Subject: Trolley to form meat paste and feed our portioning cells

We run pick-and-place cells under contract in butcheries, and we build and maintain our own equipment. We need a wheeled conveyor trolley that takes paste from the site's vacuum filler, forms it into strands and carries them into the cell. We would build ten a year, for at most 20,000 euros each in parts and labour.

It must lay six strands side by side within a 260 mm field, 4 to 6 mm thick and equal in weight within 3%. The belt carries 10 kg and runs at up to 0.3 m/s. The filler's hose ends in a DIN 11851 DN50 union, and its relief valve is set to 10 bar.

The cell's belt is 330 mm wide, with its top 868 mm above the floor. An upright 16 mm docking pin stands 300 mm in front of that belt and 21.5 mm to the operator's side of its centreline. It reaches from 500 to 650 mm high, and can be shifted 20 mm along the belt at commissioning. The cell has an inverter for 400 V three-phase motors, 24 V and a safety relay. Nothing may run undocked or with the cell's guard open.

Rooms are at 2 to 12 °C, and floors fall by up to 30 mm under the trolley. Everything is hosed daily (IP65), with water at up to 50 °C. Our fitters strip all paste passages daily with ordinary hand tools, and the endless belt must come off whole. Materials touching food need declarations under EC 1935/2004.

Two people push it through 1,000 mm doorways and onto a van's tail lift, so keep it under 160 kg.

Our workshop does general fabrication, machining and assembly. We also buy from foundries, moulders, forges, sheet-metal and rubber firms, grinders, platers and the usual component dealers.

---

**Six equal strands from one hose**

The hard requirement is equal weight. A plain manifold with six nozzles would be cheapest, but paste takes the easiest way out, and a lump or a warmer patch changes the shares. Six metering pumps would cure that, at the price of a drive, seals and controls. I choose a positive-displacement divider without a motor: six vane chambers on one common rotor, turned by the filler's own pressure. All lanes make the same number of turns. The 20,000 euro aim settles it, since the filler already supplies the power.

Each chamber has two crossed vanes, 84 mm long and 28.6 mm high, in a hub 10 mm off the barrel's centre. A vane reaches 52 mm on one side of the rotor's axis and 32 mm on the other. At 10 bar that gives 1 MPa × 28.6 × (52² − 32²)/2 = 24 N m a lane. If one lane jams, the other five put 120 N m on it through 21 mm square drives. Shear is about 4.8T/a³ = 62 MPa, a little more with the rounded corners, against roughly 118 MPa at yield for 316. The jammed vane is worked harder: I estimate 145 MPa at its notch, where 316 yields at 205. Both hold, so I leave out a shear pin, which would be one more loose part near food. The acetal hubs, which pass the torque on, are to be tested with a blocked lane.

The chambers are acetal, which runs on the steel journals with only paste as lubricant. At sixty a year I turn and mill them; a mould wouldn't pay. They stack in a 120 mm honed barrel and come out by hand, being 119.6 mm across. The lids clamp the stack through one disc spring, because acetal shrinks far more than steel. Pressure on the whole bore is 11.3 kN (π/4 × 120² × 1 MPa). I estimate the spring at 15 kN at 20 °C and 12 kN at 2 °C, which is a thin margin: 6% on an estimate, before acetal's creep and the spring's tolerance. Both must be worked out before release, and a stronger spring chosen if they use it up. Spring, threads and key pin lie dry behind O-rings, and a notch under each barrel mouth shows a leak.

Paste reaches the barrel from a 100 mm manifold. Left open, its ends would hold old paste, so two acetal cores fill it, growing from 50 to 98.8 mm toward the ends. A ring nut holds each core; behind it the core pulls out by its T-handle.

The die draws the lanes from 50 mm pitch to 42 mm. Its mouths are 20 mm wide, so the strands cover 5 × 42 + 20 = 230 mm. A weighted roller then flattens them. Two 82 mm collars run on the belt beside the strands, and the 72 mm body leaves 4.8 mm. Weights do this without a spring to clean, and the whole roller lifts out of open slots.

**A belt that comes off whole**

A conveyor held from both sides would be stiffer, but an endless belt then comes off only if the frame is taken apart. I carry it from the operator's side on two 40 mm round bars, and let the belt off on the other. The far back leg therefore ends at 623 mm at its highest, below the belt.

Conveyor, roller and load come to about 45 kg. If one bar took all of it, 450 N at 230 mm from the post's face is 104 N m, or 17 MPa in the bar. The 60 × 3 mm post sees about 20 MPa at the bar's hole, and the near rail about 17 MPa in bending with 10 MPa in torsion.

To slacken the belt, the front nose folds down about 128° after two index plungers are pulled. It can't fold up, because the die stands over it. On each pivot two nested disc springs press bronze washers on the arm: 4 faces × 4.8 kN × 0.2 × 9.5 mm = 36 N m, against an estimated 12 N m of weight and 3 N m of belt pull. Fat can halve that friction, which leaves 18 N m to hold the nose; with single springs 9 N m would be left, and it would drop on a hand. The washers are 3 mm thick, so that their keyed flats bear the torque. The nested springs are squeezed by only 0.45 mm, so each bush's collar is faced to suit its arm within 0.05 mm, which keeps their force within about 11%. At the low end, greased washers give 16 N m against 15, on a guessed friction. That doesn't show that the nose holds, so it needs stronger springs or a catch, which aren't in the model yet. Dry, lifting the nose takes 36 + 15 = 51 N m, or about 175 N at its roller, 290 mm out.

At the cell, a drum motor at the very end would leave a wide gap, and a dead plate across it would collect paste. I put a second 32 mm roller at the hand-over and hang the 81.5 mm drum beneath it. Load, roller and belt need about 60 N of pull at a friction of 0.3, scraper included. The drum gives 8.5 N m / 41 mm = 207 N. Its 84° of wrap, with 400 N in each run, passes about 170 N. Drum, end roller and scraper blade sit in one pair of blocks, so they move together over the 12 mm of take-up each way.

**Frame, wheels and docking**

The frame is welded 304 tube: 80 mm legs with tops sloped 15°, and 55 mm rails set on edge so that water runs off. The far rail runs skew to the inset short leg. Sawn, laser-cut, folded and turned pieces need no tooling, which suits ten a year. Parts in the paste are 316, acetal or silicone, with bought NBR seal rings.

At the 160 kg limit, with 10 kg on the belt, an uneven floor can leave all 1,670 N on two diagonal wheels. Even split two to one, that is 1,110 N on the worse one; the bought castors carry 1,500 N. Their stems screw at least 45 mm in and 64 mm out. The front legs stand 520 mm apart, so even castors swung sideways stay within about 840 mm.

A flared notch in a shelf finds the cell's pin, and an over-centre latch draws the trolley home.

A cabinet on board would add mass and repeat what the cell has. Instead the motor, photocell, guard-switch and earth leads end in one connector behind the tall leg, with a clasped cover for washing. A coded tag on the shelf and a coded switch on the post sit in the cell's safety circuit. The photocell stops the filler if the outer strand fails to arrive.

**Building and stripping it**

The frame is welded, blasted and passivated, then gets castors and docking parts. The bed slides onto its bars, followed by nose, drum and belt. Manifold and barrel are welded, stress relieved and only then finish-machined, because welding would pull the bore and gasket faces. The divider is built upright and the barrel lowered over it. The barrel then rests in sloping cradles, so it stays put while its neck is bolted.

For washing, the lids come off by six M8 bolts each, slackened in turn until the spring is loose, the cores with a hook spanner, and the die and barrel by six M8 bolts each. The bare barrel still weighs about 19 kg (2.4 dm³ of steel), so two people lift it. The belt needs the roller and the bracket on its free side taken off and the scraper blade's two M5 bolts out.

**Check against the brief**

- Six strands within 260 mm: met, 230 mm at the die and about 233 mm once flattened.
- Thickness 4 to 6 mm: 4.8 mm if the roller's weight holds its collars down; to be tested with stiff paste.
- Equal within 3%: to be tested. The chambers' ports have no seals, so some paste will slip between lanes. If that costs more than the 3%, they must get seals or closer fits.
- 10 kg load: met, with at most about 25 MPa in bars, post and rail, where 304 yields at about 205.
- 0.3 m/s: met, 0.326 m/s at mid-belt.
- 10 bar and the DN50 union: the union fits. Pressure is to be proved with water, cold, because of the spring's margin. The stack's spring alone loads each lid with 15 kN at 20 °C and about 20 kN when hot. Bought hinged clamps are rated at 10 bar, about 14 kN on the bore of a DN125 tube, which is too little. So six M8 bolts hold each lid to a flange welded on the barrel. They are sized for 25 kN, a quarter above that estimate: 4.2 kN a bolt, or 114 MPa, where A2-70 yields at 450. I estimate 110 MPa in the lid's 8 mm floor, where 316 yields at 205. The bolts sit 11.4 mm deep in their threads, so 9 mm still hold when the spring's 2.4 mm of squeeze is let out. The lids are to be tested at 25 kN. The filler's relief valve must hold its peaks to 10 bar too.
- Hand-over: met at 868 mm, with an 8 mm gap at mid take-up. Over the take-up it runs from 20 mm to a 4 mm overlap, so the pin is reset after a belt change. The brief speaks of shifting it only at commissioning, so the buyer is to be asked.
- Interlocks: the trolley's half is provided. The cell needs a reader for the tag, an actuator on its guard, and the filler wired to its safety relay; to be tested together.
- 2 to 12 °C and 50 °C rinsing: to be tested. I expect the stack's spring to go flat near 55 °C, where it loads lids and bolts with about 20 kN, so hotter washing is done stripped, and parts must cool before they go back.
- IP65: met by the ratings of the electrical parts, with the connector mated or covered.
- Floor fall of 30 mm: met, with at least 45 mm of adjustment each way at every castor.
- Daily stripping and whole belt: met with hand tools.
- Food declarations: to be collected from suppliers.
- Doorway: met, about 840 mm at worst.
- Tail lift: open. The trolley is up to 1.58 m long, from a front castor swung forward to the belt's end, and about 1.32 m over its castors; the buyer is to give the platform's size and rating.
- Mass: estimated at 145 kg, with about 52 in frame and castors, 36 in the conveyor and 57 in the heavy head. That is under 160, but by less than a tenth; the first one is to be weighed, and the solid bars become tube if it is over.
- Cost: not costed; parts and labour must be priced against the 20,000 euros before release. The motorless divider, the untooled parts and the cell's own controls serve it.

The photocell's lead is cut to length, since both its ends are on the trolley, and it hangs no lower than 480 mm. People could trip over a spare loop down to the floor.

Every open point above holds up the release. Two tests come next:

1. Test the lids and their bolts at 25 kN.
2. Try the nose with the washers greased and dry.

design.py (build123d, millimetres) builds the pieces and their assembly, and ends with product, the parts list, where each made piece names the folder of its shop programs. Its other words: bodies: what moves as one, the first standing still; joins: how the copies of a body hold; joints: a tree, each at 0 in the pose drawn; stops: copies that meet at the end of a range; couples: gears, screws, belts and cables; followers: pushed along until they touch; cables: drawn only; order: each copy with the way it comes from, and how far; show: about six seconds of the product at work; pushed: stays until it is moved on; bends: pressed aside as the other moves; carries: the load of its use; yearly: how many are made in a year; spec: the ratings, loads, sizes and flows of such a product; drives: what moves each axis; tools: tool points with their payload. Part 1 of 3:

FILE: design.py
"""Mobile paste-forming infeed trolley: a six-lane flow divider lays strands on a cantilevered belt."""
from math import acos, asin, atan2, copysign, cos, degrees, hypot, radians, sin, sqrt, tan

from build123d import *


# ---------------------------------------------------------------- frame
LEG, LEG_WALL, LEG_R = 80, 3, 5
POST = 60
RAIL, RAIL_WALL, RAIL_R, RAIL_Z = 55, 2, 3, 422  # set on edge, so that water runs off
LEG_Y, BACK_X, SHORT_Y, POST_X = 260, 996, 217, 686
TOP_SLOPE, CAP_T, CAP_R = 15, 6, 3
FRONT_TOP, TALL_TOP, SHORT_TOP, POST_TOP = 761, 886, 607, 868
FRONT_FOOT_Z, BACK_FOOT_Z, FOOT_T = 312, 330, 6
INSERT_D, INSERT_PILOT, INSERT_L = 40, 36, 26
STEM_D, STEM_PITCH = 20, 2.5
SLEEVE_D, SLEEVE_L, SLEEVE_AF, SLEEVE_FLAT, SLEEVE_THREAD = 27, 82, 24, 14, 22
SLEEVE_BORE = STEM_D + 0.5
INNER_Y = LEG_Y - LEG / 2
RAIL_SPAN = BACK_X - LEG
BACK_SPAN = LEG_Y + SHORT_Y - LEG
BACK_MID = (SHORT_Y - LEG_Y) / 2
RAIL_SKEW = degrees(atan2(LEG_Y - SHORT_Y, RAIL_SPAN))
RAIL_RIDGE = RAIL / sqrt(2)
POST_FOOT_Z = RAIL_Z + RAIL_RIDGE - (POST / 2 - LEG_WALL)
ARM_D, ARM_Z, ARM_PROUD, ARM_PLAY, ARM_SHIFT = 40, 836, 4, 0.3, 2
BOSS_D, BOSS_L = 16, 11
STUD_Y, STUD_Z = 280, (457, 377)
CLEAT_D, CLEAT_R, CLEAT_Y, CLEAT_Z = 10, 20, 285, 700
CLEAT_TOP, CLEAT_MID, CLEAT_LOW, CLEAT_BEND = 36, 84, 22, 38
CARRIER_T, CARRIER_X, CARRIER_TOP, CARRIER_KNEE = 8, -19, 763, 698
CARRIER_R, CARRIER_BEND, CARRIER_SKIRT, CARRIER_CORNER = 10, 30, 29, 8
MOUNT_Y, MOUNT_Z, HEAD_TRAVEL = (121, 166), 735, 15
RELIEF_L, RELIEF_OVER = 14, 1.2
DOCK_X, DOCK_BAR_T, DOCK_BAR_H, DOCK_Z, DOCK_PITCH, DOCK_SLOT = 1011, 8, 55, 523, 285, 14
SHELF_T, SHELF_R, SHELF_Z, SHELF_DROP, SHELF_DEPTH, SHELF_W, SHELF_CORNER = 6, 12, 575, 70, 110, 330, 8
DOCK_PIN_D, DOCK_PIN_IN, DOCK_PIN_PLAY, DOCK_MOUTH, DOCK_LEAD = 16, 15, 0.4, 44, 12  # a flared notch finds the cell's upright pin, and the latch hooks behind it
TAG_IN, TAG_Y, TAG_W, TAG_L, TAG_T, TAG_PITCH = 12, -110, 20, 46, 10, 32
LATCH_X, LATCH_HOLES, LATCH_FOOT_T, LATCH_SWING = 1070, (50, 50), 4, 90
LEVER_Z, LEVER_T, LEVER_W, LEVER_GRIP = 22, 10, 20, (-162, 102)
TRIGGER, TRIGGER_DROP, TRIGGER_L = (-112, 52), 50, 28
HOOK_PIVOT, HOOK_Z, HOOK_D = (-40, -4), 40, 8  # shut, the hook's pull passes the lever's pivot on the side that keeps it shut
SWITCH_T, SWITCH_W, SWITCH_H, SWITCH_TOP, SWITCH_DROP, SWITCH_PITCH = 5, 36, 100, 858, 34, 20
SOCKET_X, SOCKET_Y, SOCKET_Z, SOCKET_T, SOCKET_W, SOCKET_H = 1074, 236, 795, 6, 66, 100
SOCKET_HOLES, SOCKET_FLANGE, SOCKET_OUT, GLAND_OUT, GLAND_DOWN = (40, 82), 5, 54, 27, 58  # surface housing of size 10 B
COVER_T, COVER_GAP, SOCKET_GASKET_T, COVER_PIN, COVER_KNUCKLE, COVER_SWING = 6, 1.6, 2, 3, 28, 100
COVER_HINGE, CLASP_HINGE, CLASP_W, CLASP_SWING = (-27, 56), (27, 34), 40, 45
EARTH_Y, EARTH_Z, STUD_FLANGE, LUG_T, LUG_L = -238, 705, 0.8, 0.8, 18
SWITCH_X, SWITCH_Y = POST_X - POST / 2 + LEG_R, -LEG_Y + POST / 2 + SWITCH_W / 2

# ---------------------------------------------------------------- castors
WHEEL_D, WHEEL_W, TREAD, WHEEL_AXLE = 140, 34, 8, 12
TRAIL, FORK_W, FORK_T, FORK_TOP, SWIVEL_D, STEM_FOOT, STEM_TOP = 50, 52, 2.5, 164, 80, 185, 420
CASTORS = [(0, -LEG_Y, 191, FRONT_FOOT_Z), (0, LEG_Y, 207, FRONT_FOOT_Z), (BACK_X, -LEG_Y, 195, BACK_FOOT_Z), (BACK_X, SHORT_Y, 191, BACK_FOOT_Z)]

# ---------------------------------------------------------------- head
LOW_X, LOW_Z, HEAD_PITCH, HEAD_RISE = 3, 873, 170, 28
UP_X, UP_Z = LOW_X + HEAD_PITCH * cos(radians(HEAD_RISE)), LOW_Z + HEAD_PITCH * sin(radians(HEAD_RISE))
MANIFOLD_D, MANIFOLD_BORE, MANIFOLD_Y = 110, 100, 195
FERRULE_L, FERRULE_THREAD_L, NUT_THREAD, NUT_PITCH = 63, 24, 122, 3
NUT_D, NUT_WAIST, NUT_L, NUT_BAND, NUT_LIP, NUT_MOUTH, NUT_RELIEF = 136, 130, 44, 22, 6, 112, 8
NOTCHES, NOTCH_W, NOTCH_R = 6, 18, 4.5
CORE_TIP_Y, CORE_TIP_D, CORE_FULL_Y, CORE_FLANGE_D, CORE_FLANGE_T, CORE_PLAY = 12, 50, 150, 118, 8, 0.3
CORE_BODY_D, CORE_LAND = 98.8, 12  # the body clears the drawn tube and its welds; only the land fits the turned ferrule
CORD, GLAND_W, GLAND_DEPTH = 4, 5.4, 3.2  # O-ring cord, squeezed by a fifth, and its groove
PRY_W, PRY_DEPTH = 2.5, 4  # a gap behind the rims of lids and cores, to lever them out
WELD_GAP = 0.2  # neck, stub and port bars are let in through the wall, so that no lap joint opens to the paste
FERRULE_END = MANIFOLD_Y + FERRULE_L
CORE_END = FERRULE_END + CORE_FLANGE_T + NUT_LIP
CORE_SEAL_Y = FERRULE_END - 14
HANDLE_TURN = (-27, -10)
INLET_X, INLET_THREAD, INLET_PITCH, INLET_BORE, INLET_HUB, INLET_L, INLET_THREAD_L = -75, 78, 25.4 / 6, 50, 61, 22, 14  # DIN 11851 DN50, Rd 78 x 1/6
INLET_NECK, INLET_SEAT, INLET_SEAT_DEPTH = 66, 64, 6
INLET_GROOVE, INLET_GROOVE_DEPTH, INLET_SEAL = 55, 3.5, (54, 64, 5)
CHEEK_T, CHEEK_Y, CHEEK_PLAY = 8, 177, 0.4
CRADLE_PLAY, CRADLE_RISE, CRADLE_LIP, CRADLE_TIP = 1, 18, 32, 10  # the lip rises, so that the unbolted meter rolls home against the neck
CRADLE_BACK = 2  # the cradle runs on toward the neck, so that the barrel lands on the gasket however the cheeks have pulled
FOOT_W, FOOT_H, CHEEK_FOOT_T = 67, 64, 10
LANES, LANE_PITCH, PORT_L, PORT_W = 6, 50, 26, 12
LANE_Y = [(k - (LANES - 1) / 2) * LANE_PITCH for k in range(LANES)]
NECK_L, NECK_W, NECK_R, FLANGE_L, FLANGE_W, FLANGE_T, FLANGE_U, BAR_R = 300, 28, 6, 344, 68, 10, 88, 9
FLANGE_BOLTS = [(x, y) for y in (-25, 25) for x in (-162, 0, 162)]
BAR_FACE = HEAD_PITCH - FLANGE_U
BAR_THREAD, BAR_DRILL = 15.5, 19.5  # blind, so that no paste gets past the gasket
GASKET_L, GASKET_W, GASKET_T, GASKET_SEAT, GASKET_ROOM = 296, 26, 2, 1.6, 3  # squeezed by a fifth, it spreads into the room round each port
OUTLET_DROP, DIE_LIP, DIE_LIP_W, DIE_PITCH, DIE_MOUTH, DIE_GAP, DIE_LAND = 25, 40, 18, 42, 20, 6, 14  # the mouths stand over the flat of the belt
BARREL_D, BARREL_BORE, BARREL_Y = 140, 120, 200
MOUTH_D, MOUTH_L, MOUTH_LEAD = 122, 17, 3  # the bore's ends are wider, so that the blocks' O-rings pass the notches untouched
LID_D, LID_EDGE, LID_PITCH, END_FLANGE_T = 176, 12, 156, 12.5  # six M8 bolts a lid, sized for 25 kN; the stack's spring reaches 20 when hot
LID_T, LID_FACE = 16, 118
LID_SPIGOT, LID_PLAY, LID_POCKET, LID_FLOOR = 6, 0.2, 100, 8
GRIP_D, GRIP_SPAN, GRIP_H, GRIP_R, GRIP_FOOT_D, GRIP_FOOT_H = 8, 90, 30, 12, 11, 6
KEY_D, KEY_L, KEY_IN, KEY_Y, KEY_PRESS, KEY_PLAY, NOTCH_END = 6, 20, 14, 188, 0.1, 0.2, 187

# ---------------------------------------------------------------- meter
RING_D = 119.6  # the acetal stack stays free in the barrel's bore up to 55 deg C, and keeps the blocks' O-rings squeezed all round at 2 deg C
RING_WALL, ECCENTRIC, HUB_D, HUB_PLAY, LEAD_IN = 21, 10, 64, 0.4, 0.5
ROTOR_D, RECESS_D = HUB_D - 0.2, HUB_D + HUB_PLAY
VANE_T, VANE_PLAY, END_PLAY = 10, 0.2, 0.2  # the plays leave room for acetal to shrink on steel at 2 deg C
JOURNAL_D, JOURNAL_PLAY, JOURNAL_L = 34, 0.15, 7.8  # the paste turns the rotor at any friction under 0.4
CAP_H, COUPLER_H, DRIVE_W, DRIVE_R, DRIVE_PLAY = 4, 5, 21, 2.5, 0.1
PIN_W, PIN_H, PIN_AT, PIN_R, PIN_PLAY = 10, 8, 15.5, 2.5, 0.2
DRIVE_L, BACK_RECESS = COUPLER_H + JOURNAL_L, COUPLER_H + END_PLAY
HUB_Z = END_PLAY + DRIVE_L + CAP_H
FRONT_RECESS = HUB_Z - CAP_H - END_PLAY
HUB_L, HUB_FLOOR = LANE_PITCH - HUB_Z, RING_WALL - 2 * VANE_PLAY - HUB_Z
VANE_L, VANE_H = HUB_D + 2 * ECCENTRIC, LANE_PITCH - RING_WALL - 2 * VANE_PLAY
VANE_NOTCH, VANE_NOTCH_R, VANE_CROSS = VANE_T + 2 * ECCENTRIC + 4, 3, 0.3
WINDOW_W, WINDOW_TOP, WINDOW_LOW, WINDOW_IN, SCOOP_LOW, SCOOP_IN, WINDOW_R = 21, 24, -29, 24, -38, 40, 6
DOG_W, DOG_IN, DOG_H, DOG_R, DOG_PLAY, DOG_END_PLAY = 16, 11, 6, 3.5, 0.15, 0.3  # two dogs clock each chamber in open notches of the one before
# The lids clamp the stack through one disc spring, which lies dry behind the near block's O-ring: 15 kN at 20 deg C and 12 kN at 2 deg C, where 10 bar on the whole bore gives 11.3 kN.
# The lid bolts bear that force alone, whatever the pressure. A plugged lane lifts its joint at 30 to 40 bar, and spills into its neighbours. The spring is flat at 55 deg C: hotter washing is done stripped.
STACK_SPRING, STACK_SPRING_FREE, STACK_SQUEEZE = (57, 112, 4), 7.2, 2.4  # DIN 2093 B 112; the stack itself gives 0.35 of the squeeze
STACK_SPRING_H = STACK_SPRING_FREE - STACK_SQUEEZE
THRUST_D, THRUST_T, GUIDE_D, GUIDE_H = 86, 5, 56.5, 12
PULL_THREAD, BLOCK_SEAL_Y, BLOCK_GLAND = 22, 175.5, 3.1  # the blocks' O-rings are squeezed by a good fifth, in the unbroken bore beyond the port bars
STACK_Y = (LANES * LANE_PITCH + RING_WALL) / 2
BLOCK_END = BARREL_Y - LID_SPIGOT
FAR_SEAL_Z, NEAR_SEAL_Z = STACK_Y - BLOCK_SEAL_Y, STACK_Y + BLOCK_SEAL_Y - LANES * LANE_PITCH
FAR_BLOCK_L, NEAR_BLOCK_L = BLOCK_END - STACK_Y, BLOCK_END - STACK_SPRING_H - THRUST_T - (LANES * LANE_PITCH - STACK_Y)
ROTOR_TURN = 45

# ---------------------------------------------------------------- conveyor
BELT_W, BELT_T, BELT_TOP = 330, 2, 868
BED_T, BED_R, BED_Y, BED_Z, BED_LOW = 3, 3, 175, BELT_TOP - BELT_T, 780
# Inside the cell the belt turns round a second small nose, level with the cell's belt. The drum hangs under it, wrapped by 84 degrees; its crown keeps the belt in the middle
TAIL_X, DRUM_BACK, DRUM_DOWN, DRUM_D, DRUM_END_D, DRUM_L = 1388, 35, 55, 81.5, 80, 336
DRUM_SHAFT, DRUM_FLATS, DRUM_SHAFT_Y, DRUM_PLAY, TAKE_UP = 25, 20, 200, 0.3, 12  # the take-up runs so far each way, and tensions any belt within ISO 15147's length tolerance
BED_FRONT, BED_END = 476, TAIL_X - TAKE_UP - 20
BED_TAIL = [(BED_END - 57, BED_LOW, 5), (BED_END - 57, 815, 10), (BED_END - 33, 841, 10), (BED_END, 841)]  # cut away round the drum
BED_CHIN = [(BED_FRONT, 826), (590, 795), (700, BED_LOW)]
REST_X, REST_W, REST_R = 432, 310, 10  # the deck reaches forward under the belt, and the nose's second rod stops against it
BED_INNER = BED_Y - BED_T
DRAIN_L, DRAIN_HOLE = 37, (604, 805, 10)
GUARD_STUD_X, GUARD_STUD_Z, GUARD_STUD_D, GUARD_STUD_L = 603, (852, 823), 10, 16
PIVOT, PIVOT_D, PIVOT_COLLAR, PIVOT_PLAY = (552, 840), 14, 30, 0.1
# On each pivot two nested disc springs press keyed washers on both faces of the arm with 4.8 kN: 36 N m in all at a friction of 0.2, and 18 when greased, against 12 N m of the nose's weight and 3 of the belt's pull
PIVOT_SPRING, PIVOT_SPRING_H = (14.2, 28, 1.5), 1.7  # DIN 2093 A 28, 2.15 high when free
FRICTION_D, FRICTION_T, FRICTION_PLAY, PIVOT_FLATS = 24, 3, 0.25, 12
PLUNGER, PLUNGER_THREAD, PLUNGER_PIN, PLUNGER_HOLE, PLUNGER_PULL = (487, 847), 12, 6, 6.3, 6
NOSE, NOSE_D, NOSE_BORE, NOSE_Y, NOSE_T = (262, 850), 32, 22, 183, 5
NOSE_TOP, NOSE_STEP, NOSE_LOW, NOSE_END = 864, 859, 815, 567
STOP_X, STOP_Z = GUARD_STUD_X - PIVOT[0], GUARD_STUD_Z[1] - PIVOT[1]  # unlocked, the nose folds down, away from the die, as far as the lower studs
NOSE_TILT = -round(180 + degrees(atan2(STOP_Z, STOP_X) - asin((PIVOT[1] - NOSE_LOW + GUARD_STUD_D / 2) / hypot(STOP_X, STOP_Z))), 1)
NOSE_ROD_D, NOSE_ROD_X = 16, (378, 441)
NOSE_ROD_Z = BED_Z - BED_T - NOSE_ROD_D / 2
SCRAPER_X, SCRAPER_Z, SCRAPER_W, SCRAPER_T, SCRAPER_PITCH = 331, 838, 45, 10, 30
NOSE_ROLLER_Y, NOSE_SEAT_Y, NOSE_AXLE_D, BEARING = 173, 161, 17, (15, 28, 7)  # 6902-2RS, stainless, with food-grade grease
BEARING_SEAT = BEARING[1] - 0.01  # M7, for an outer ring that turns
FACE_D, FACE_BORE, FACE_T, FACE_PRESS, FACE_GAP = 35, 23, 2, 0.05, 0.2  # V-ring VA 22 wants a flat face from 24 to 34 across, 6 from its back
V_RING_SECTION, V_RING_BODY, V_RING_FITTED, V_RING_LIP = 4, 3, 6, 32
SPACER_D, SPACER_SEAT, SPACER_RIM, SPACER_RIM_T, BEARING_FLOAT = 18, 22, 34, 2, 0.15
NOSE_AXLE_Y = NOSE_Y - SPACER_RIM_T  # the end bolt clamps the spacer's floor between axle and arm
TAIL = (TAIL_X, NOSE[1])
DRUM_X, DRUM_Z = TAIL_X - DRUM_BACK, NOSE[1] - DRUM_DOWN
BLOCK_BACK, BLOCK_T, BLOCK_W, BLOCK_WAIST, BLOCK_HEEL, BLOCK_PULL = 144 + TAKE_UP, 10, 36, -50, -12, 16  # the belt's two runs pull in line with studs and jack, 16 above the drum's axis
BLOCK_STUD_AT, BLOCK_STUD_L, BLOCK_SLOT, BLOCK_WASHER = (-75, -130), 30, 8.4, (8.4, 21, 4)
STAND_OFF, STAND_OFF_D, STAND_OFF_BORE = NOSE_Y - BED_Y, 24, 10
JACK_L, JACK_GAP, JACK_OUT, JACK_LUG, JACK_LUG_L = 60, TAKE_UP + 4, 12, (20, 15), 24
JACK_X = DRUM_X - BLOCK_BACK - JACK_GAP
BLADE_Y, BLADE_BACK, BLADE_LIP, BLADE_T, BLADE_LAND, BLADE_ROOT, BLADE_STEP = 198, 22, 25, 1.5, 0.5, 3, 10
BLADE_ANGLE, BLADE_BITE = 25, 0.9  # the belt on the drum bends the lip back, with 30 N in all
BLADE_REACH = DRUM_D / 2 + BELT_T - BLADE_BITE
BLADE_FACE, BLADE_TIP = round(BLADE_REACH * cos(radians(BLADE_ANGLE)) + BLADE_T, 1), -round(BLADE_REACH * sin(radians(BLADE_ANGLE)), 1)
BLADE_SEAT, BLADE_BOLT_Z = (BLADE_FACE - BLADE_BACK, BLADE_TIP - BLADE_LIP), BLADE_TIP - BLADE_LIP - BLADE_BACK / 2
ROLLER_X, ROLLER_D, ROLLER_L, COLLAR_D, COLLAR_T, COLLAR_Y, ROLLER_LIFT = 772, 72, 330, 82, 3, 122, 25
COLLAR_BITE = 0.2  # the collars press into the belt, which turns them
ROLLER_Z = BELT_TOP + COLLAR_D / 2 - COLLAR_BITE
AXLE_D, AXLE_PLAY, WEIGHT_D, WEIGHT_T, WEIGHT_Y, WEIGHT_PILOT, WEIGHT_STUD_L = 16, 0.5, 70, 35, 203, 5, 55
BUSH_D, BUSH_FLATS, BUSH_PLAY, SET_RING_D, SET_RING_W = 28, 22, 0.5, 46, 11
SET_RING_PLAY = 2  # one end of the roller can rise alone without wedging
SET_RING_SLIT, SET_RING_SEAT, SET_RING_SCREW = 1.5, -6, (BUSH_D + SET_RING_D) / 4
BRACKET_T, BRACKET_X, BRACKET_Z, KNOB_X, KNOB_Z, KNOB_SLOT = 6, (728, 852), (822, 933), (745, 835), 840, 10
BRACKET_Y, BRACKET_SHOULDER = BED_Y + BOSS_L, (922, 25)
SENSOR, SENSOR_REACH = (826, 912), 88

END_THREAD, SCRAPER_THREAD, HANDLE_THREAD, RUN_ON = 18, 13, 24, 3  # tapped depths, and how far the drill goes past them
CLEAR = {4: 4.5, 5: 5.5, 6: 6.6, 8: 9}  # clearance holes
COARSE = {4: 0.7, 5: 0.8, 6: 1, 8: 1.25, 10: 1.5, 20: 2.5}
HEXAGON = {5: (8, 3.5, 4.7), 6: (10, 4, 5.2), 8: (13, 5.3, 6.8)}  # across flats, head, nut
WASHER = {5: (5.3, 10, 1), 8: (8.4, 16, 1.6)}
WASHER_T, WIDE_WASHER_T = WASHER[8][2], 2
UPRIGHT = (Align.CENTER, Align.CENTER, Align.MIN)
HANGING = (Align.CENTER, Align.CENTER, Align.MAX)


# ================================================================ sketches
def outline(points, plane=Plane.XY):
    """A closed outline; a point's third number rounds that corner."""
    with BuildSketch() as sketch:
        with BuildLine():
            Polyline(*[p[:2] for p in points], close=True)
        make_face()
        for p in points:
            if len(p) > 2:
                fillet(sketch.vertices().sort_by_distance((*p[:2], 0))[0], p[2])
    face = sketch.face()
    return plane * (face if face.normal_at().Z > 0 else -face)


def half_section(points):
    """The half section (radius, z) of a turned piece; a point's third number chamfers that corner."""
    corners = []
    for before, p, after in zip(points[-1:] + points, points, points[1:] + points[:1]):
        here = Vector(*p[:2])
        corners += [tuple(here + (Vector(*q[:2]) - here).normalized() * p[2])[:2] for q in (before, after)] if len(p) > 2 else [p]
    return outline(corners, Plane.XZ)


def square_tube(size, wall, radius):
    with BuildSketch() as sketch:
        RectangleRounded(size, size, radius)
        RectangleRounded(size - 2 * wall, size - 2 * wall, radius - wall, mode=Mode.SUBTRACT)
    return sketch.sketch


def polar(radius, angle):
    return radius * cos(radians(angle)), radius * sin(radians(angle))


def o_ring_groove(bore, z, land, depth=GLAND_DEPTH):
    """The four corners of an O-ring groove at z in a spigot of diameter land, rising in z."""
    root = bore / 2 - depth
    return [(land / 2, z - GLAND_W / 2), (root, z - GLAND_W / 2), (root, z + GLAND_W / 2), (land / 2, z + GLAND_W / 2)]


def tapped_end(d, z, depth):
    """The corners of a blind tapped hole in the face z, from its mouth to the axis."""
    core = round(d - COARSE[d] + 0.01, 1) / 2
    return [(d / 2, z), (d / 2, z - depth), (core, z - depth), (core, z - depth - RUN_ON), (0, z - depth - RUN_ON)]


def both_ends(end):
    """A half section from the corners of its upper end."""
    return half_section(end + [(r, -z, *c) for r, z, *c in reversed(end)])


# ================================================================ frame
def leg_tube(size, length):
    """An upright whose top slopes up toward +X."""
    with BuildPart() as part:
        extrude(square_tube(size, LEG_WALL, LEG_R), amount=length + size)
        split(bisect_by=Plane.XY.offset(length).rotated((0, -TOP_SLOPE, 0)), keep=Keep.BOTTOM)
    return part.part


def make_front_leg():
    return leg_tube(LEG, FRONT_TOP - FRONT_FOOT_Z - FOOT_T)


def make_short_leg():
    return leg_tube(LEG, SHORT_TOP - BACK_FOOT_Z - FOOT_T)


def make_tall_leg():
    with BuildPart() as part:
        add(leg_tube(LEG, TALL_TOP - BACK_FOOT_Z - FOOT_T))
        with Locations((0, 0, ARM_Z - BACK_FOOT_Z - FOOT_T)):
            Cylinder((ARM_D + ARM_PLAY) / 2, LEG, rotation=(0, 90, 0), mode=Mode.SUBTRACT)
    return part.part


def make_post():
    ridge = RAIL_Z + RAIL_RIDGE - POST_FOOT_Z
    with BuildPart() as part:
        add(leg_tube(POST, POST_TOP - POST_FOOT_Z))
        with Locations((0, 0, ARM_Z - POST_FOOT_Z)):
            Cylinder((ARM_D + ARM_PLAY) / 2, POST, rotation=(0, 90, 0), mode=Mode.SUBTRACT)
        extrude(outline([(-ridge - 1, -1), (ridge + 1, -1), (0, ridge, RAIL_R)], Plane.XZ), amount=POST, both=True, mode=Mode.SUBTRACT)  # saddle on the rail
    return part.part


def cap(size):
    with BuildPart() as part:
        with BuildSketch():
            RectangleRounded(size / cos(radians(TOP_SLOPE)), size, LEG_R)
        extrude(amount=CAP_T)
        fillet(part.edges().group_by(Axis.Z)[-1], CAP_R)
    return part.part


def make_leg_cap():
    return cap(LEG)


def make_post_cap():
    return cap(POST)


def make_leg_foot():
    with BuildPart() as part:
        with BuildSketch():
            RectangleRounded(LEG, LEG, LEG_R)
            Circle(INSERT_PILOT / 2 + 0.15, mode=Mode.SUBTRACT)
        extrude(amount=FOOT_T)
    return part.part


def make_leg_insert():
    with BuildPart() as part:
        revolve(half_section([(STEM_D / 2, 0), (INSERT_PILOT / 2, 0, 0.5), (INSERT_PILOT / 2, FOOT_T), (INSERT_D / 2, FOOT_T), (INSERT_D / 2, INSERT_L, 1), (STEM_D / 2, INSERT_L)]), Axis.Z)
    return part.part


def make_lock_sleeve():
    """Covers the castor's thread and locks it against the leg; its top is z = 0."""
    bore = SLEEVE_BORE / 2
    with BuildPart() as part:
        revolve(half_section([(STEM_D / 2, 0), (SLEEVE_D / 2, 0, 0.5), (SLEEVE_D / 2, -SLEEVE_L, 1), (bore, -SLEEVE_L), (bore, -SLEEVE_THREAD), (STEM_D / 2, -SLEEVE_THREAD)]), Axis.Z)
        with Locations(*[(s * (SLEEVE_AF + SLEEVE_D) / 2, 0, -SLEEVE_L) for s in (-1, 1)]):
            Box(SLEEVE_D, SLEEVE_D, SLEEVE_FLAT, align=UPRIGHT, mode=Mode.SUBTRACT)
    return part.part


def rail(length, skew=0):
    """A rail along Z, its ridge toward +X+Y; skew turns both ends about the ridge's direction."""
    lean = tan(radians(skew)) / sqrt(2)
    with BuildPart() as part:
        extrude(square_tube(RAIL, RAIL_WALL, RAIL_R), amount=length, both=True)
        for end, keep in ((-length / 2, Keep.TOP), (length / 2, Keep.BOTTOM)):
            split(bisect_by=Plane((0, 0, end), z_dir=(lean, -lean, 1)), keep=keep)
    return part.part


FAR_RAIL_L = hypot(RAIL_SPAN, LEG_Y - SHORT_Y)


def make_near_rail():
    return rail(RAIL_SPAN)


def make_far_rail():
    return rail(FAR_RAIL_L, RAIL_SKEW)


def make_front_rail():
    return rail(2 * INNER_Y)


def make_back_rail():
    return rail(BACK_SPAN)


def arm_length(upright):
    return BED_INNER + LEG_Y + upright / 2 + ARM_PROUD


def arm(upright):
    """Carries the conveyor; z = 0 is the tapped end, which the bed's far flange is bolted to."""
    length = arm_length(upright)
    with BuildPart() as part:
        revolve(half_section([(0, -length), (ARM_D / 2, -length, 1), (ARM_D / 2, 0, 1), *tapped_end(8, 0, END_THREAD)]), Axis.Z)
    return part.part


def make_front_arm():
    return arm(POST)


def make_back_arm():
    return arm(LEG)


def make_boss():
    with BuildPart() as part:
        revolve(half_section([(3, 0), (BOSS_D / 2, 0), (BOSS_D / 2, BOSS_L, 0.5), (3, BOSS_L)]), Axis.Z)
    return part.part


def make_cleat():
    """The hook on the far head leg that spare hose is wound on."""
    reach = CLEAT_R * tan(radians(CLEAT_BEND / 2))
    top, low = polar(CLEAT_TOP + reach, 90 - CLEAT_BEND), polar(CLEAT_LOW + reach, CLEAT_BEND - 90)
    knee = -CLEAT_MID - 2 * reach
    with BuildPart() as part:
        with BuildLine() as path:
            FilletPolyline(top, (0, 0), (0, knee), (low[0], knee + low[1]), radius=CLEAT_R)
        with BuildSketch(Plane(path.line @ 0, z_dir=path.line % 0)):
            Circle(CLEAT_D / 2)
        sweep(path=path.line)
    return part.part


def folded(t, radius, angle, leg, flange, plane, grow=0):
    """The section of a sheet that lies on y = 0 from x = -leg and folds up at x = 0."""
    def at(r, a, on=0):
        return (r * sin(radians(a)) + on * cos(radians(a)), t + radius - r * cos(radians(a)) + on * sin(radians(a)))
    inner, outer = radius - grow, radius + t + grow
    with BuildSketch() as sketch:
        with BuildLine():
            for r in (inner, outer):
                Line(at(r, 0, -leg), at(r, 0))
                ThreePointArc(at(r, 0), at(r, angle / 2), at(r, angle))
                Line(at(r, angle), at(r, angle, flange))
            Line(at(inner, 0, -leg), at(outer, 0, -leg))
            Line(at(inner, angle, flange), at(outer, angle, flange))
        make_face()
    return plane * sketch.face()


def make_head_carrier():
    """X runs down the plate to its fold, Z toward the inlet; the cheek feet lie on z = 0."""
    with BuildPart() as part:
        extrude(folded(CARRIER_T, CARRIER_R, CARRIER_BEND, CARRIER_TOP - CARRIER_KNEE, CARRIER_SKIRT, Plane.XZ), amount=INNER_Y, both=True)
        chamfer(part.edges().filter_by(Axis.Z).group_by(Axis.X)[0], CARRIER_CORNER)
        for y in [s * y for s in (-1, 1) for y in MOUNT_Y]:
            with BuildSketch():
                with Locations((CARRIER_KNEE - MOUNT_Z, y)):
                    SlotCenterToCenter(2 * HEAD_TRAVEL - 1, CLEAR[8])
            extrude(amount=CARRIER_T, mode=Mode.SUBTRACT)
            relief = folded(CARRIER_T, CARRIER_R, CARRIER_BEND, RELIEF_OVER, RELIEF_OVER, Plane.XZ.offset(y), grow=1)
            extrude(relief, amount=RELIEF_L / 2, both=True, mode=Mode.SUBTRACT)
    return part.part


def make_dock_bar():
    with BuildPart() as part:
        with BuildSketch():
            Rectangle(BACK_SPAN, DOCK_BAR_H)
            with GridLocations(DOCK_PITCH, 0, 2, 1):
                SlotCenterToCenter(DOCK_SLOT, CLEAR[8], rotation=90, mode=Mode.SUBTRACT)
        extrude(amount=DOCK_BAR_T)
    return part.part


SHELF_FOLD = SHELF_T + SHELF_R
SHELF_X = DOCK_X + DOCK_BAR_T + SHELF_FOLD
SHELF_BOLT = SHELF_Z - SHELF_FOLD - DOCK_Z
DOCK_EDGE = SHELF_X + SHELF_DEPTH - SHELF_FOLD
DOCK_PIN_X, TAG_X = DOCK_EDGE - DOCK_PIN_IN, DOCK_EDGE - TAG_IN
SHELF_THREADS = [*[(6, SHELF_X - LATCH_X + p.position.X, p.position.Y) for p in GridLocations(*LATCH_HOLES, 2, 2)], *[(5, SHELF_X - TAG_X, TAG_Y + s * TAG_PITCH / 2) for s in (-1, 1)]]


def make_dock_plate():
    """The shelf lies on z = 0, upside down, and its apron folds up at x = 0."""
    edge, notch = SHELF_X - DOCK_EDGE, DOCK_PIN_D + DOCK_PIN_PLAY
    with BuildPart() as part:
        extrude(folded(SHELF_T, SHELF_R, 90, SHELF_DEPTH - SHELF_FOLD, SHELF_DROP - SHELF_FOLD, Plane.XZ), amount=SHELF_W / 2, both=True)
        fillet(part.edges().filter_by(Axis.Z).group_by(Axis.X)[0], SHELF_CORNER)
        with BuildSketch():
            for d, x, y in SHELF_THREADS:
                with Locations((x, y)):
                    Circle(d / 2)
            with Locations((edge, 0)):
                SlotCenterToCenter(2 * (DOCK_PIN_IN + 2), notch)
                Polygon((0, -DOCK_MOUTH / 2), (DOCK_LEAD, -notch / 2), (DOCK_LEAD, notch / 2), (0, DOCK_MOUTH / 2), align=None)
        extrude(amount=SHELF_T, mode=Mode.SUBTRACT)
        with BuildSketch(Plane.YZ.offset(SHELF_R)):
            with Locations((0, SHELF_FOLD + SHELF_BOLT)), GridLocations(DOCK_PITCH, 0, 2, 1):
                Circle(CLEAR[8] / 2)
        extrude(amount=SHELF_T, mode=Mode.SUBTRACT)
    return part.part


def make_switch_plate():
    with BuildPart() as part:
        with BuildSketch():
            RectangleRounded(SWITCH_W, SWITCH_H, 2)
            with Locations((0, SWITCH_H / 2 - SWITCH_DROP)), GridLocations(SWITCH_PITCH, 0, 2, 1):
                Circle(2, mode=Mode.SUBTRACT)
        extrude(amount=SWITCH_T)
    return part.part


def make_socket_plate():
    """Stands off the back of the tall leg, so that the connector faces sideways and is plugged with the trolley docked."""
    with BuildPart() as part:
        with BuildSketch():
            with Locations((BACK_X + LEG / 2 + SOCKET_W / 2 - SOCKET_X, 0)):
                RectangleRounded(SOCKET_W, SOCKET_H, 3)
            with GridLocations(*SOCKET_HOLES, 2, 2):
                Circle(2.5, mode=Mode.SUBTRACT)
        extrude(amount=SOCKET_T)
    return part.part


# ================================================================ manifold
def make_manifold_tube():
    """Along X, with a window for the neck toward +Z."""
    with BuildPart() as part:
        with BuildSketch(Plane.YZ):
            Circle(MANIFOLD_D / 2)
            Circle(MANIFOLD_BORE / 2, mode=Mode.SUBTRACT)
        extrude(amount=MANIFOLD_Y, both=True)
        with BuildSketch():
            RectangleRounded(NECK_L + WELD_GAP, NECK_W + WELD_GAP, NECK_R + WELD_GAP / 2)
        extrude(amount=MANIFOLD_D, mode=Mode.SUBTRACT)
        with BuildSketch(Plane.XY.rotated((180 + HEAD_RISE, 0, 0))):
            Circle((INLET_NECK + WELD_GAP) / 2)
        extrude(amount=MANIFOLD_D, mode=Mode.SUBTRACT)
    return part.part


def make_ferrule():
    run_out = FERRULE_L - FERRULE_THREAD_L
    with BuildPart() as part:
        revolve(half_section([(MANIFOLD_BORE / 2, 0), (MANIFOLD_D / 2, 0), (MANIFOLD_D / 2, run_out - 16), (NUT_THREAD / 2 - 3, run_out - 8), (NUT_THREAD / 2 - 3, run_out), (NUT_THREAD / 2, run_out + 3),
                              (NUT_THREAD / 2, FERRULE_L, 2), (MANIFOLD_BORE / 2 + 1, FERRULE_L), (MANIFOLD_BORE / 2, FERRULE_L - 3)]), Axis.Z)
    return part.part


INLET_FACE = LOW_X - INLET_X
INLET_ROOT, INLET_WELD = sqrt(MANIFOLD_BORE**2 - INLET_NECK**2) / 2, INLET_FACE - INLET_L


def make_inlet_stub():
    """Flush with the manifold's bore, and square at the top for the fitting; z runs from the manifold's axis, which lies along Y."""
    with BuildPart() as part:
        revolve(half_section([(INLET_BORE / 2, INLET_ROOT), (INLET_NECK / 2, INLET_ROOT), (INLET_NECK / 2, INLET_WELD, 1), (INLET_BORE / 2, INLET_WELD)]), Axis.Z)
        Cylinder(MANIFOLD_BORE / 2, INLET_THREAD, rotation=(90, 0, 0), mode=Mode.SUBTRACT)
    return part.part


def make_neck():
    """Along X; z runs from the manifold's axis to the flange's face."""
    with BuildPart() as part:
        with BuildSketch(Plane.XY.offset(FLANGE_U)):
            RectangleRounded(FLANGE_L, FLANGE_W, 3)
            with Locations(*[(x, 2 * y) for x, y in FLANGE_BOLTS]):  # open notches: the bolts go in from the side
                SlotCenterToCenter(2 * FLANGE_BOLTS[-1][1], CLEAR[8], rotation=90, mode=Mode.SUBTRACT)
        extrude(amount=-FLANGE_T)
        with BuildSketch():
            RectangleRounded(NECK_L, NECK_W, NECK_R)
        extrude(amount=FLANGE_U - FLANGE_T)
        with BuildSketch():
            with GridLocations(LANE_PITCH, 0, LANES, 1):
                SlotOverall(PORT_L, PORT_W)
        extrude(amount=FLANGE_U, mode=Mode.SUBTRACT)
        Cylinder(MANIFOLD_BORE / 2, FLANGE_L, rotation=(0, 90, 0), mode=Mode.SUBTRACT)
    return part.part


CHEEK_BACK = CARRIER_X + CARRIER_T


def make_cheek():
    """Holds the manifold in its eye and the barrel in its cradle; drawn where it stands in x and z."""
    cradle, floor = Pos(UP_X, UP_Z) * Rot(0, 0, CRADLE_RISE), (BARREL_D + CRADLE_PLAY) / 2
    chin, lip = [tuple((cradle * Pos(CRADLE_LIP, y)).position)[:2] for y in (-floor - CRADLE_TIP, CRADLE_TIP - floor)]
    edge = [(CHEEK_BACK, 682), (50, 682, 3), (50, 745, 10), (124, 801, 5), (154, 803, 3), (161, 828, 5), (160, 853, 15), (*chin, 4), lip, (155, UP_Z), (154, 1035, 2), (135, 1037, 3), (82, 1012, 3),
            (63, 947), (68, 938), (50, 926), (45, 930), (-10, 946, 3), (-55, 921, 3), (-61, 857), (-56, 852), (-58, 822, 3), (CHEEK_BACK, 782)]
    with BuildPart() as part:
        extrude(outline(edge), amount=CHEEK_T)
        with BuildSketch():
            with Locations((LOW_X, LOW_Z)):
                Circle((MANIFOLD_D + CHEEK_PLAY) / 2)
            with Locations(cradle * Pos(BARREL_D / 2, 0)):
                SlotCenterToCenter(BARREL_D + 2 * CRADLE_BACK, 2 * floor)
        extrude(amount=CHEEK_T, mode=Mode.SUBTRACT)
    return part.part


def make_cheek_foot():
    with BuildPart() as part:
        with BuildSketch():
            Rectangle(FOOT_W, FOOT_H)
            with GridLocations(MOUNT_Y[1] - MOUNT_Y[0], 0, 2, 1):
                Circle(CLEAR[8] / 2, mode=Mode.SUBTRACT)
        extrude(amount=CHEEK_FOOT_T)
    return part.part


def make_core():
    """Fills the manifold toward its end, so that the channel narrows away from the inlet; z is the distance from the middle."""
    land, flange = MANIFOLD_BORE - CORE_PLAY, FERRULE_END + CORE_FLANGE_T
    with BuildPart() as part:
        revolve(half_section([(0, CORE_TIP_Y), (CORE_TIP_D / 2, CORE_TIP_Y, 3), (CORE_BODY_D / 2, CORE_FULL_Y), (CORE_BODY_D / 2, CORE_SEAL_Y - CORE_LAND - 2), (land / 2, CORE_SEAL_Y - CORE_LAND),
                              *o_ring_groove(MANIFOLD_BORE, CORE_SEAL_Y, land), (land / 2, FERRULE_END),
                              (CORE_FLANGE_D / 2 - PRY_DEPTH, FERRULE_END), (CORE_FLANGE_D / 2 - PRY_DEPTH, FERRULE_END + PRY_W), (CORE_FLANGE_D / 2, FERRULE_END + PRY_W),
                              (CORE_FLANGE_D / 2, flange, 0.5), (NUT_MOUTH / 2 - 0.5, flange), (NUT_MOUTH / 2 - 0.5, CORE_END, 1),
                              *tapped_end(10, CORE_END, HANDLE_THREAD)]), Axis.Z)
    return part.part


def make_ring_nut():
    """Its face is z = 0."""
    relief = NUT_THREAD / 2 + 0.5
    with BuildPart() as part:
        revolve(half_section([(NUT_MOUTH / 2, 0, 0.5), (NUT_D / 2, 0, 1.5), (NUT_D / 2, -NUT_BAND + 3), (NUT_WAIST / 2, -NUT_BAND), (NUT_WAIST / 2, -NUT_L, 1), (NUT_THREAD / 2, -NUT_L),
                              (NUT_THREAD / 2, -NUT_LIP - NUT_RELIEF), (relief, -NUT_LIP - NUT_RELIEF), (relief, -NUT_LIP), (NUT_MOUTH / 2, -NUT_LIP)]), Axis.Z)
        with BuildSketch():
            with PolarLocations(NUT_WAIST / 2 + NOTCH_W / 2, NOTCHES):
                RectangleRounded(NOTCH_W, NOTCH_W, NOTCH_R)  # round corners
        extrude(amount=-NUT_BAND, mode=Mode.SUBTRACT)
    return part.part


# ================================================================ meter
PORT_ANGLES = (180 + HEAD_RISE, -OUTLET_DROP)


def radial(angle):
    """The plane whose normal leaves the barrel's axis at that angle; its X lies along the axis."""
    return Plane((0, 0, 0), x_dir=(0, 0, 1), z_dir=(*polar(1, angle), 0))


def make_barrel():
    """With a window for each port bar. A notch under each mouth drains the dry room behind the block, and shows a leak; the far one also takes the key pin."""
    end = [(BARREL_D / 2, BARREL_Y), (MOUTH_D / 2, BARREL_Y, 1),
           (MOUTH_D / 2, BARREL_Y - MOUTH_L), (BARREL_BORE / 2, BARREL_Y - MOUTH_L - MOUTH_LEAD)]
    with BuildPart() as part:
        revolve(both_ends(end), Axis.Z)
        for angle in PORT_ANGLES:
            with BuildSketch(radial(angle)):
                RectangleRounded(FLANGE_L + WELD_GAP, FLANGE_W + WELD_GAP, BAR_R + WELD_GAP / 2)
            extrude(amount=BARREL_D, mode=Mode.SUBTRACT)
        with BuildSketch(radial(-90)):
            with GridLocations(2 * BARREL_Y, 0, 2, 1):
                SlotCenterToCenter(2 * (BARREL_Y - NOTCH_END), KEY_D + KEY_PLAY)
        extrude(amount=BARREL_D, mode=Mode.SUBTRACT)
    return part.part


def make_port_bar():
    """Along X; z runs from the barrel's axis to the bar's face, and the hollow side is part of the bore."""
    with BuildPart() as part:
        with BuildSketch(Plane.XY.offset(BAR_FACE)):
            RectangleRounded(FLANGE_L, FLANGE_W, BAR_R)
            with GridLocations(LANE_PITCH, 0, LANES, 1):
                SlotOverall(PORT_L, PORT_W, mode=Mode.SUBTRACT)
        extrude(amount=-BARREL_D / 2)
        with Locations(*[(x, y, BAR_FACE) for x, y in FLANGE_BOLTS]):
            Hole(4, BAR_THREAD)
            Hole(3.4, BAR_DRILL)
        with BuildSketch(Plane.XY.offset(BAR_FACE)):
            SlotOverall(GASKET_L + 1, GASKET_W + 1)
        extrude(amount=-GASKET_SEAT, mode=Mode.SUBTRACT)
        Cylinder(BARREL_BORE / 2, FLANGE_L, rotation=(0, 90, 0), mode=Mode.SUBTRACT)
    return part.part


def make_gasket():
    with BuildPart() as part:
        with BuildSketch():
            SlotOverall(GASKET_L, GASKET_W)
            with GridLocations(LANE_PITCH, 0, LANES, 1):
                SlotOverall(PORT_L + 2 * GASKET_ROOM, PORT_W + 2 * GASKET_ROOM, mode=Mode.SUBTRACT)
        extrude(amount=GASKET_T)
    return part.part

def make_die():
    """Draws the lanes together, so that six flat strands pass between the roller's collars"""
    with BuildPart() as part:
        with BuildSketch():
            RectangleRounded(FLANGE_L, FLANGE_W, 3)
            with Locations(*FLANGE_BOLTS):
                Circle(CLEAR[8] / 2, mode=Mode.SUBTRACT)
        extrude(amount=FLANGE_T)
        with BuildSketch(Plane.XY.offset(FLANGE_T)):
            SlotOverall(GASKET_L, DIE_LIP_W)
        extrude(amount=DIE_LIP)
        with BuildSketch():
            for y in LANE_Y:
                inner, outer = abs(y) * DIE_PITCH / LANE_PITCH - DIE_MOUTH / 2 - 1, abs(y) + PORT_L / 2
                with Locations((copysign((inner + outer) / 2, y), 0)):
                    SlotOverall(outer - inner, PORT_W)
        extrude(amount=FLANGE_T + DIE_LIP - DIE_LAND, mode=Mode.SUBTRACT)
        with BuildSketch():
            with GridLocations(DIE_PITCH, 0, LANES, 1):
                SlotOverall(DIE_MOUTH, DIE_GAP)
        extrude(amount=FLANGE_T + DIE_LIP, mode=Mode.SUBTRACT)
    return part.part


LID_HOLES = [polar(LID_PITCH / 2, 60 * k) for k in range(6)]


def make_lid():
    """Its spigot bears on the far block, or on the stack's spring; no paste reaches it."""
    land, rim = (MOUTH_D - LID_PLAY) / 2, LID_D / 2
    with BuildPart() as part:
        revolve(half_section([(0, LID_T - LID_FLOOR), (LID_POCKET / 2, LID_T - LID_FLOOR, 2), (LID_POCKET / 2, -LID_SPIGOT, 0.5), (land, -LID_SPIGOT, 1), (land, 0), (rim - PRY_DEPTH, 0), (rim - PRY_DEPTH, PRY_W), (rim, PRY_W),
                              (rim, LID_EDGE, 1), (LID_FACE / 2 + 4, LID_EDGE), (LID_FACE / 2, LID_T), (0, LID_T)]), Axis.Z)
        with Locations(*LID_HOLES):
            Hole(CLEAR[8] / 2)
    return part.part


def make_lid_handle():
    with BuildPart() as part:
        with BuildLine() as path:
            FilletPolyline((-GRIP_SPAN / 2, 0, 0), (-GRIP_SPAN / 2, 0, GRIP_H), (GRIP_SPAN / 2, 0, GRIP_H), (GRIP_SPAN / 2, 0, 0), radius=GRIP_R)
        with BuildSketch():
            with Locations((-GRIP_SPAN / 2, 0)):
                Circle(GRIP_D / 2)
        sweep(path=path.line)
        with GridLocations(GRIP_SPAN, 0, 2, 1):
            Cylinder(GRIP_FOOT_D / 2, GRIP_FOOT_H, align=UPRIGHT)
    return part.part


def make_end_flange():
    """Welded round the barrel's end; the lid is bolted to its face, z = 0. The barrel's notch runs on through it."""
    with BuildPart() as part:
        revolve(half_section([(BARREL_D / 2, 0), (LID_D / 2, 0, 0.5), (LID_D / 2, -END_FLANGE_T, 1), (BARREL_D / 2, -END_FLANGE_T)]), Axis.Z)
        with Locations(*LID_HOLES):
            Hole(4)
        with Locations((0, -LID_D / 2)):
            Box(KEY_D + KEY_PLAY, LID_D - BARREL_D + 4, 3 * END_FLANGE_T, mode=Mode.SUBTRACT)
    return part.part


def wall_point(angle):
    """The chamber wall about the rotor's axis: two quarter turns of dwell, and two in which the vane slides."""
    mean = (VANE_L - VANE_T) / 2
    radius, rate = mean + ECCENTRIC * sin(radians(2 * angle)), 2 * ECCENTRIC * cos(radians(2 * angle))
    return Vector(*polar(radius, angle)) + Vector(*polar(VANE_T / 2 + VANE_PLAY, angle - degrees(atan2(rate, radius))))


def chamber_wall():
    steps = [wall_point(-45 + 7.5 * k) for k in range(13)]
    with BuildSketch() as sketch:
        with BuildLine():
            for side in (1, -1):
                for k in range(0, 12, 2):
                    ThreePointArc(*[(side * p.X, p.Y) for p in steps[k:k + 3]])
            for p, way in ((steps[0], -1), (steps[-1], 1)):
                ThreePointArc(p, (0, way * p.length), (-p.X, p.Y))
        make_face()
    return sketch.sketch


def dog_outlines(play=0):
    """At the top and the bottom of the rim, and drawn on into the air."""
    with BuildSketch() as sketch:
        with GridLocations(0, RING_D, 1, 2):
            RectangleRounded(DOG_W + play, 2 * DOG_IN + play, DOG_R + play / 2)
    return sketch.sketch


def dogs():
    """Both dogs, hanging from z = 0."""
    with BuildPart() as part:
        extrude(dog_outlines(), amount=-DOG_H)
        chamfer(part.edges().group_by(Axis.Z)[0], LEAD_IN)
        Cylinder(RING_D / 2, DOG_H, align=HANGING, mode=Mode.INTERSECT)
    return part.part


def make_chamber():
    """One lane: closed at z = 0, where the rotor's journal runs in its wall; paste enters at -X and leaves at +X. It has no blind hole, and lifts off the next by hand."""
    lane = (RING_WALL + LANE_PITCH) / 2
    with BuildPart() as part:
        revolve(half_section([(0, 0), (RING_D / 2, 0), (RING_D / 2, LANE_PITCH, LEAD_IN), (0, LANE_PITCH)]), Axis.Z)
        add(dogs())
        extrude(Pos(0, 0, LANE_PITCH) * dog_outlines(DOG_PLAY), amount=-DOG_H - DOG_END_PLAY, mode=Mode.SUBTRACT)
        extrude(Pos(0, -ECCENTRIC, RING_WALL) * chamber_wall(), amount=LANE_PITCH, dir=(0, 0, 1), mode=Mode.SUBTRACT)
        with Locations((0, -ECCENTRIC)):
            Cylinder((JOURNAL_D + JOURNAL_PLAY) / 2, LANE_PITCH, align=UPRIGHT, mode=Mode.SUBTRACT)
        for z, depth in ((0, BACK_RECESS), (FRONT_RECESS, RING_WALL - FRONT_RECESS)):
            with Locations((0, -ECCENTRIC, z)):
                Cylinder(RECESS_D / 2, depth, align=UPRIGHT, mode=Mode.SUBTRACT)
        for side in (-1, 1):
            for low, floor in ((WINDOW_LOW, WINDOW_IN), (SCOOP_LOW, SCOOP_IN)):
                with BuildSketch(Plane.YZ.offset(side * floor)):
                    with Locations(((low + WINDOW_TOP) / 2, lane)):
                        RectangleRounded(WINDOW_TOP - low, WINDOW_W, WINDOW_R)
                extrude(amount=side * RING_D, mode=Mode.SUBTRACT)
    return part.part


def make_hub():
    """Slotted from the top; steel pins hold its four sectors at both ends."""
    mouth = (VANE_T + VANE_PLAY) / 2 + LEAD_IN
    with BuildPart() as part:
        revolve(half_section([(0, 0), (ROTOR_D / 2, 0, LEAD_IN), (ROTOR_D / 2, HUB_L, LEAD_IN), (0, HUB_L)]), Axis.Z)
        with BuildSketch(Plane.XY.offset(HUB_FLOOR)):
            with PolarLocations(0, 2, angular_range=180):
                Rectangle(2 * HUB_D, VANE_T + VANE_PLAY)
        extrude(amount=HUB_L, mode=Mode.SUBTRACT)
        for plane in (Plane.XZ, Plane.YZ):
            extrude(outline([(-mouth, HUB_L), (0, HUB_L - mouth), (mouth, HUB_L)], plane), amount=HUB_D, both=True, mode=Mode.SUBTRACT)
        for z, way in ((0, 1), (HUB_L, -1)):
            with BuildSketch(Plane.XY.offset(z)):
                with GridLocations(2 * PIN_AT, 2 * PIN_AT, 2, 2):
                    RectangleRounded(PIN_W + PIN_PLAY, PIN_W + PIN_PLAY, PIN_R)
            extrude(amount=way * (PIN_H + 0.5), mode=Mode.SUBTRACT)
    return part.part


def pinned_disc(thickness):
    """Lies on a hub's end at z = 0, its pins in the hub; it runs clear in the chamber's recess."""
    with BuildPart() as part:
        revolve(half_section([(0, 0), (ROTOR_D / 2, 0), (ROTOR_D / 2, -thickness, LEAD_IN), (0, -thickness)]), Axis.Z)
        with BuildSketch():
            with GridLocations(2 * PIN_AT, 2 * PIN_AT, 2, 2):
                RectangleRounded(PIN_W, PIN_W, PIN_R)
        extrude(amount=PIN_H)
        chamfer(part.edges().group_by(Axis.Z)[-1], LEAD_IN)
    return part.part


def journalled_disc(thickness):
    """Its journal alone bears, in a chamber's wall or the near block."""
    with BuildPart() as part:
        add(pinned_disc(thickness))
        revolve(half_section([(0, -thickness), (JOURNAL_D / 2, -thickness), (JOURNAL_D / 2, -thickness - JOURNAL_L, LEAD_IN), (0, -thickness - JOURNAL_L)]), Axis.Z)
    return part.part


def make_end_cap():
    """Carries the rotor at each end of the stack."""
    return journalled_disc(CAP_H)


def make_hub_cap():
    """Its square passes right through the journal of the next lane's coupler."""
    with BuildPart() as part:
        add(pinned_disc(CAP_H))
        with BuildSketch(Plane.XY.offset(-CAP_H)):
            RectangleRounded(DRIVE_W, DRIVE_W, DRIVE_R)
        extrude(amount=-DRIVE_L)
        chamfer(part.edges().group_by(Axis.Z)[0], LEAD_IN)
    return part.part


def make_hub_coupler():
    """Ties a hub's slotted end, and carries both it and the next lane's cap on its journal."""
    with BuildPart() as part:
        add(journalled_disc(COUPLER_H))
        with BuildSketch():
            RectangleRounded(DRIVE_W + DRIVE_PLAY, DRIVE_W + DRIVE_PLAY, DRIVE_R)
        extrude(amount=-DRIVE_L, mode=Mode.SUBTRACT)
    return part.part


def make_vane():
    """Notched over half its height, so that two cross and still slide."""
    with BuildPart() as part:
        with BuildSketch():
            SlotOverall(VANE_L, VANE_T)
        extrude(amount=VANE_H / 2, both=True)
        with BuildSketch(Plane.XZ):
            with Locations((0, VANE_H / 2 - VANE_CROSS)):
                RectangleRounded(VANE_NOTCH, VANE_H, VANE_NOTCH_R)
        extrude(amount=VANE_T, both=True, mode=Mode.SUBTRACT)
    return part.part


def make_near_block():
    """Carries the rotor's last journal at z = 0, and seals in the bore. Its dry back guides the spring, and takes a core's T-handle, to draw it out by."""
    top = NEAR_BLOCK_L + GUIDE_H
    with BuildPart() as part:
        revolve(half_section([(0, 0), (RING_D / 2, 0), *o_ring_groove(BARREL_BORE, NEAR_SEAL_Z, RING_D, BLOCK_GLAND), (RING_D / 2, NEAR_BLOCK_L, 1),
                              (GUIDE_D / 2, NEAR_BLOCK_L), (GUIDE_D / 2, top, 1), *tapped_end(10, top, PULL_THREAD)]), Axis.Z)
        add(dogs())
        with Locations((0, -ECCENTRIC)):
            Cylinder(RECESS_D / 2, CAP_H + END_PLAY, align=UPRIGHT, mode=Mode.SUBTRACT)
            Cylinder((JOURNAL_D + JOURNAL_PLAY) / 2, CAP_H + JOURNAL_L + LEAD_IN, align=UPRIGHT, mode=Mode.SUBTRACT)
    return part.part


def make_thrust_washer():
    """Spreads the spring's edge over the near block."""
    return make_ring(STACK_SPRING[0], THRUST_D, THRUST_T)


PLUG_D, KEY_FLOOR = RECESS_D - 0.2, BARREL_BORE / 2 - KEY_IN


def make_far_block():
    """Its boss at z = 0 fills the first chamber's recess. It goes in from its own end, so that its O-ring passes no port; the pin behind that ring clocks the stack."""
    with BuildPart() as part:
        revolve(half_section([(0, -FAR_BLOCK_L), (RING_D / 2, -FAR_BLOCK_L, 1), *o_ring_groove(BARREL_BORE, FAR_SEAL_Z, RING_D, BLOCK_GLAND), (RING_D / 2, 0), (0, 0)]), Axis.Z)
        with Locations((0, -ECCENTRIC)):
            Cylinder(PLUG_D / 2, COUPLER_H, align=UPRIGHT)
        chamfer(part.edges().group_by(Axis.Z)[-1], LEAD_IN)
        extrude(dog_outlines(DOG_PLAY), amount=-DOG_H - DOG_END_PLAY, mode=Mode.SUBTRACT)
        with BuildSketch(radial(-90).offset(KEY_FLOOR)):
            with Locations((STACK_Y - KEY_Y, 0)):
                Circle((KEY_D - KEY_PRESS) / 2)
        extrude(amount=RING_D, mode=Mode.SUBTRACT)
    return part.part


# ================================================================ conveyor
BED_FOLD = BED_R + BED_T
BED_HOLES = [(*PIVOT, CLEAR[8]), (*PLUNGER, PLUNGER_HOLE)]


def make_bed():
    """One folded pan, drawn where it stands."""
    with BuildPart() as part:
        section = [(-BED_Y, BED_LOW), (-BED_INNER, BED_LOW), (-BED_INNER, BED_Z - BED_T, BED_R), (BED_INNER, BED_Z - BED_T, BED_R), (BED_INNER, BED_LOW), (BED_Y, BED_LOW), (BED_Y, BED_Z, BED_FOLD), (-BED_Y, BED_Z, BED_FOLD)]
        extrude(outline(section, Plane.YZ), amount=BED_END)
        extrude(outline([*BED_CHIN, *BED_TAIL, (BED_END, BELT_TOP), (BED_FRONT, BELT_TOP)], Plane.XZ), amount=BED_Y + 1, both=True, mode=Mode.INTERSECT)
        extrude(outline([(BED_FRONT, -REST_W / 2), (BED_FRONT, REST_W / 2), (REST_X, REST_W / 2, REST_R), (REST_X, -REST_W / 2, REST_R)], Plane.XY.offset(BED_Z)), amount=-BED_T)
        for way, for_arm, more in ((1, ARM_D + ARM_PLAY, [DRAIN_HOLE]), (-1, CLEAR[8], [])):
            with BuildSketch(Plane.XZ):
                for x, z, d in [*BED_HOLES, (POST_X, ARM_Z, for_arm), *more]:
                    with Locations((x, z)):
                        Circle(d / 2)
                with Locations((BACK_X, ARM_Z)):  # a slot takes up the pitch of the welded arms
                    SlotCenterToCenter(ARM_SHIFT, for_arm)
            extrude(amount=way * BED_Y, mode=Mode.SUBTRACT)
        with Locations(*[(x, -BED_Y, BED_Z) for x in (POST_X, BACK_X)]):  # the fold is cut away over the arms' holes
            Box(DRAIN_L, 2 * BED_FOLD, 2 * BED_FOLD, mode=Mode.SUBTRACT)
    return part.part


def cross_rod(half):
    """A round spacer with an M8 hole in each end."""
    with BuildPart() as part:
        revolve(both_ends([(NOSE_ROD_D / 2, half, 0.5), *tapped_end(8, half, END_THREAD)]), Axis.Z)
    return part.part


def make_pivot_rod():
    return cross_rod(BED_INNER)


def make_nose_rod():
    return cross_rod(NOSE_Y)


PIVOT_BUSH_L = NOSE_Y - BED_Y + NOSE_T + FRICTION_T
PIVOT_SEAT = NOSE_Y - BED_Y - FRICTION_T - PIVOT_SPRING_H - PIVOT_SPRING[2]
PIVOT_FLAT_L = NOSE_T + 2 * FRICTION_T + 1
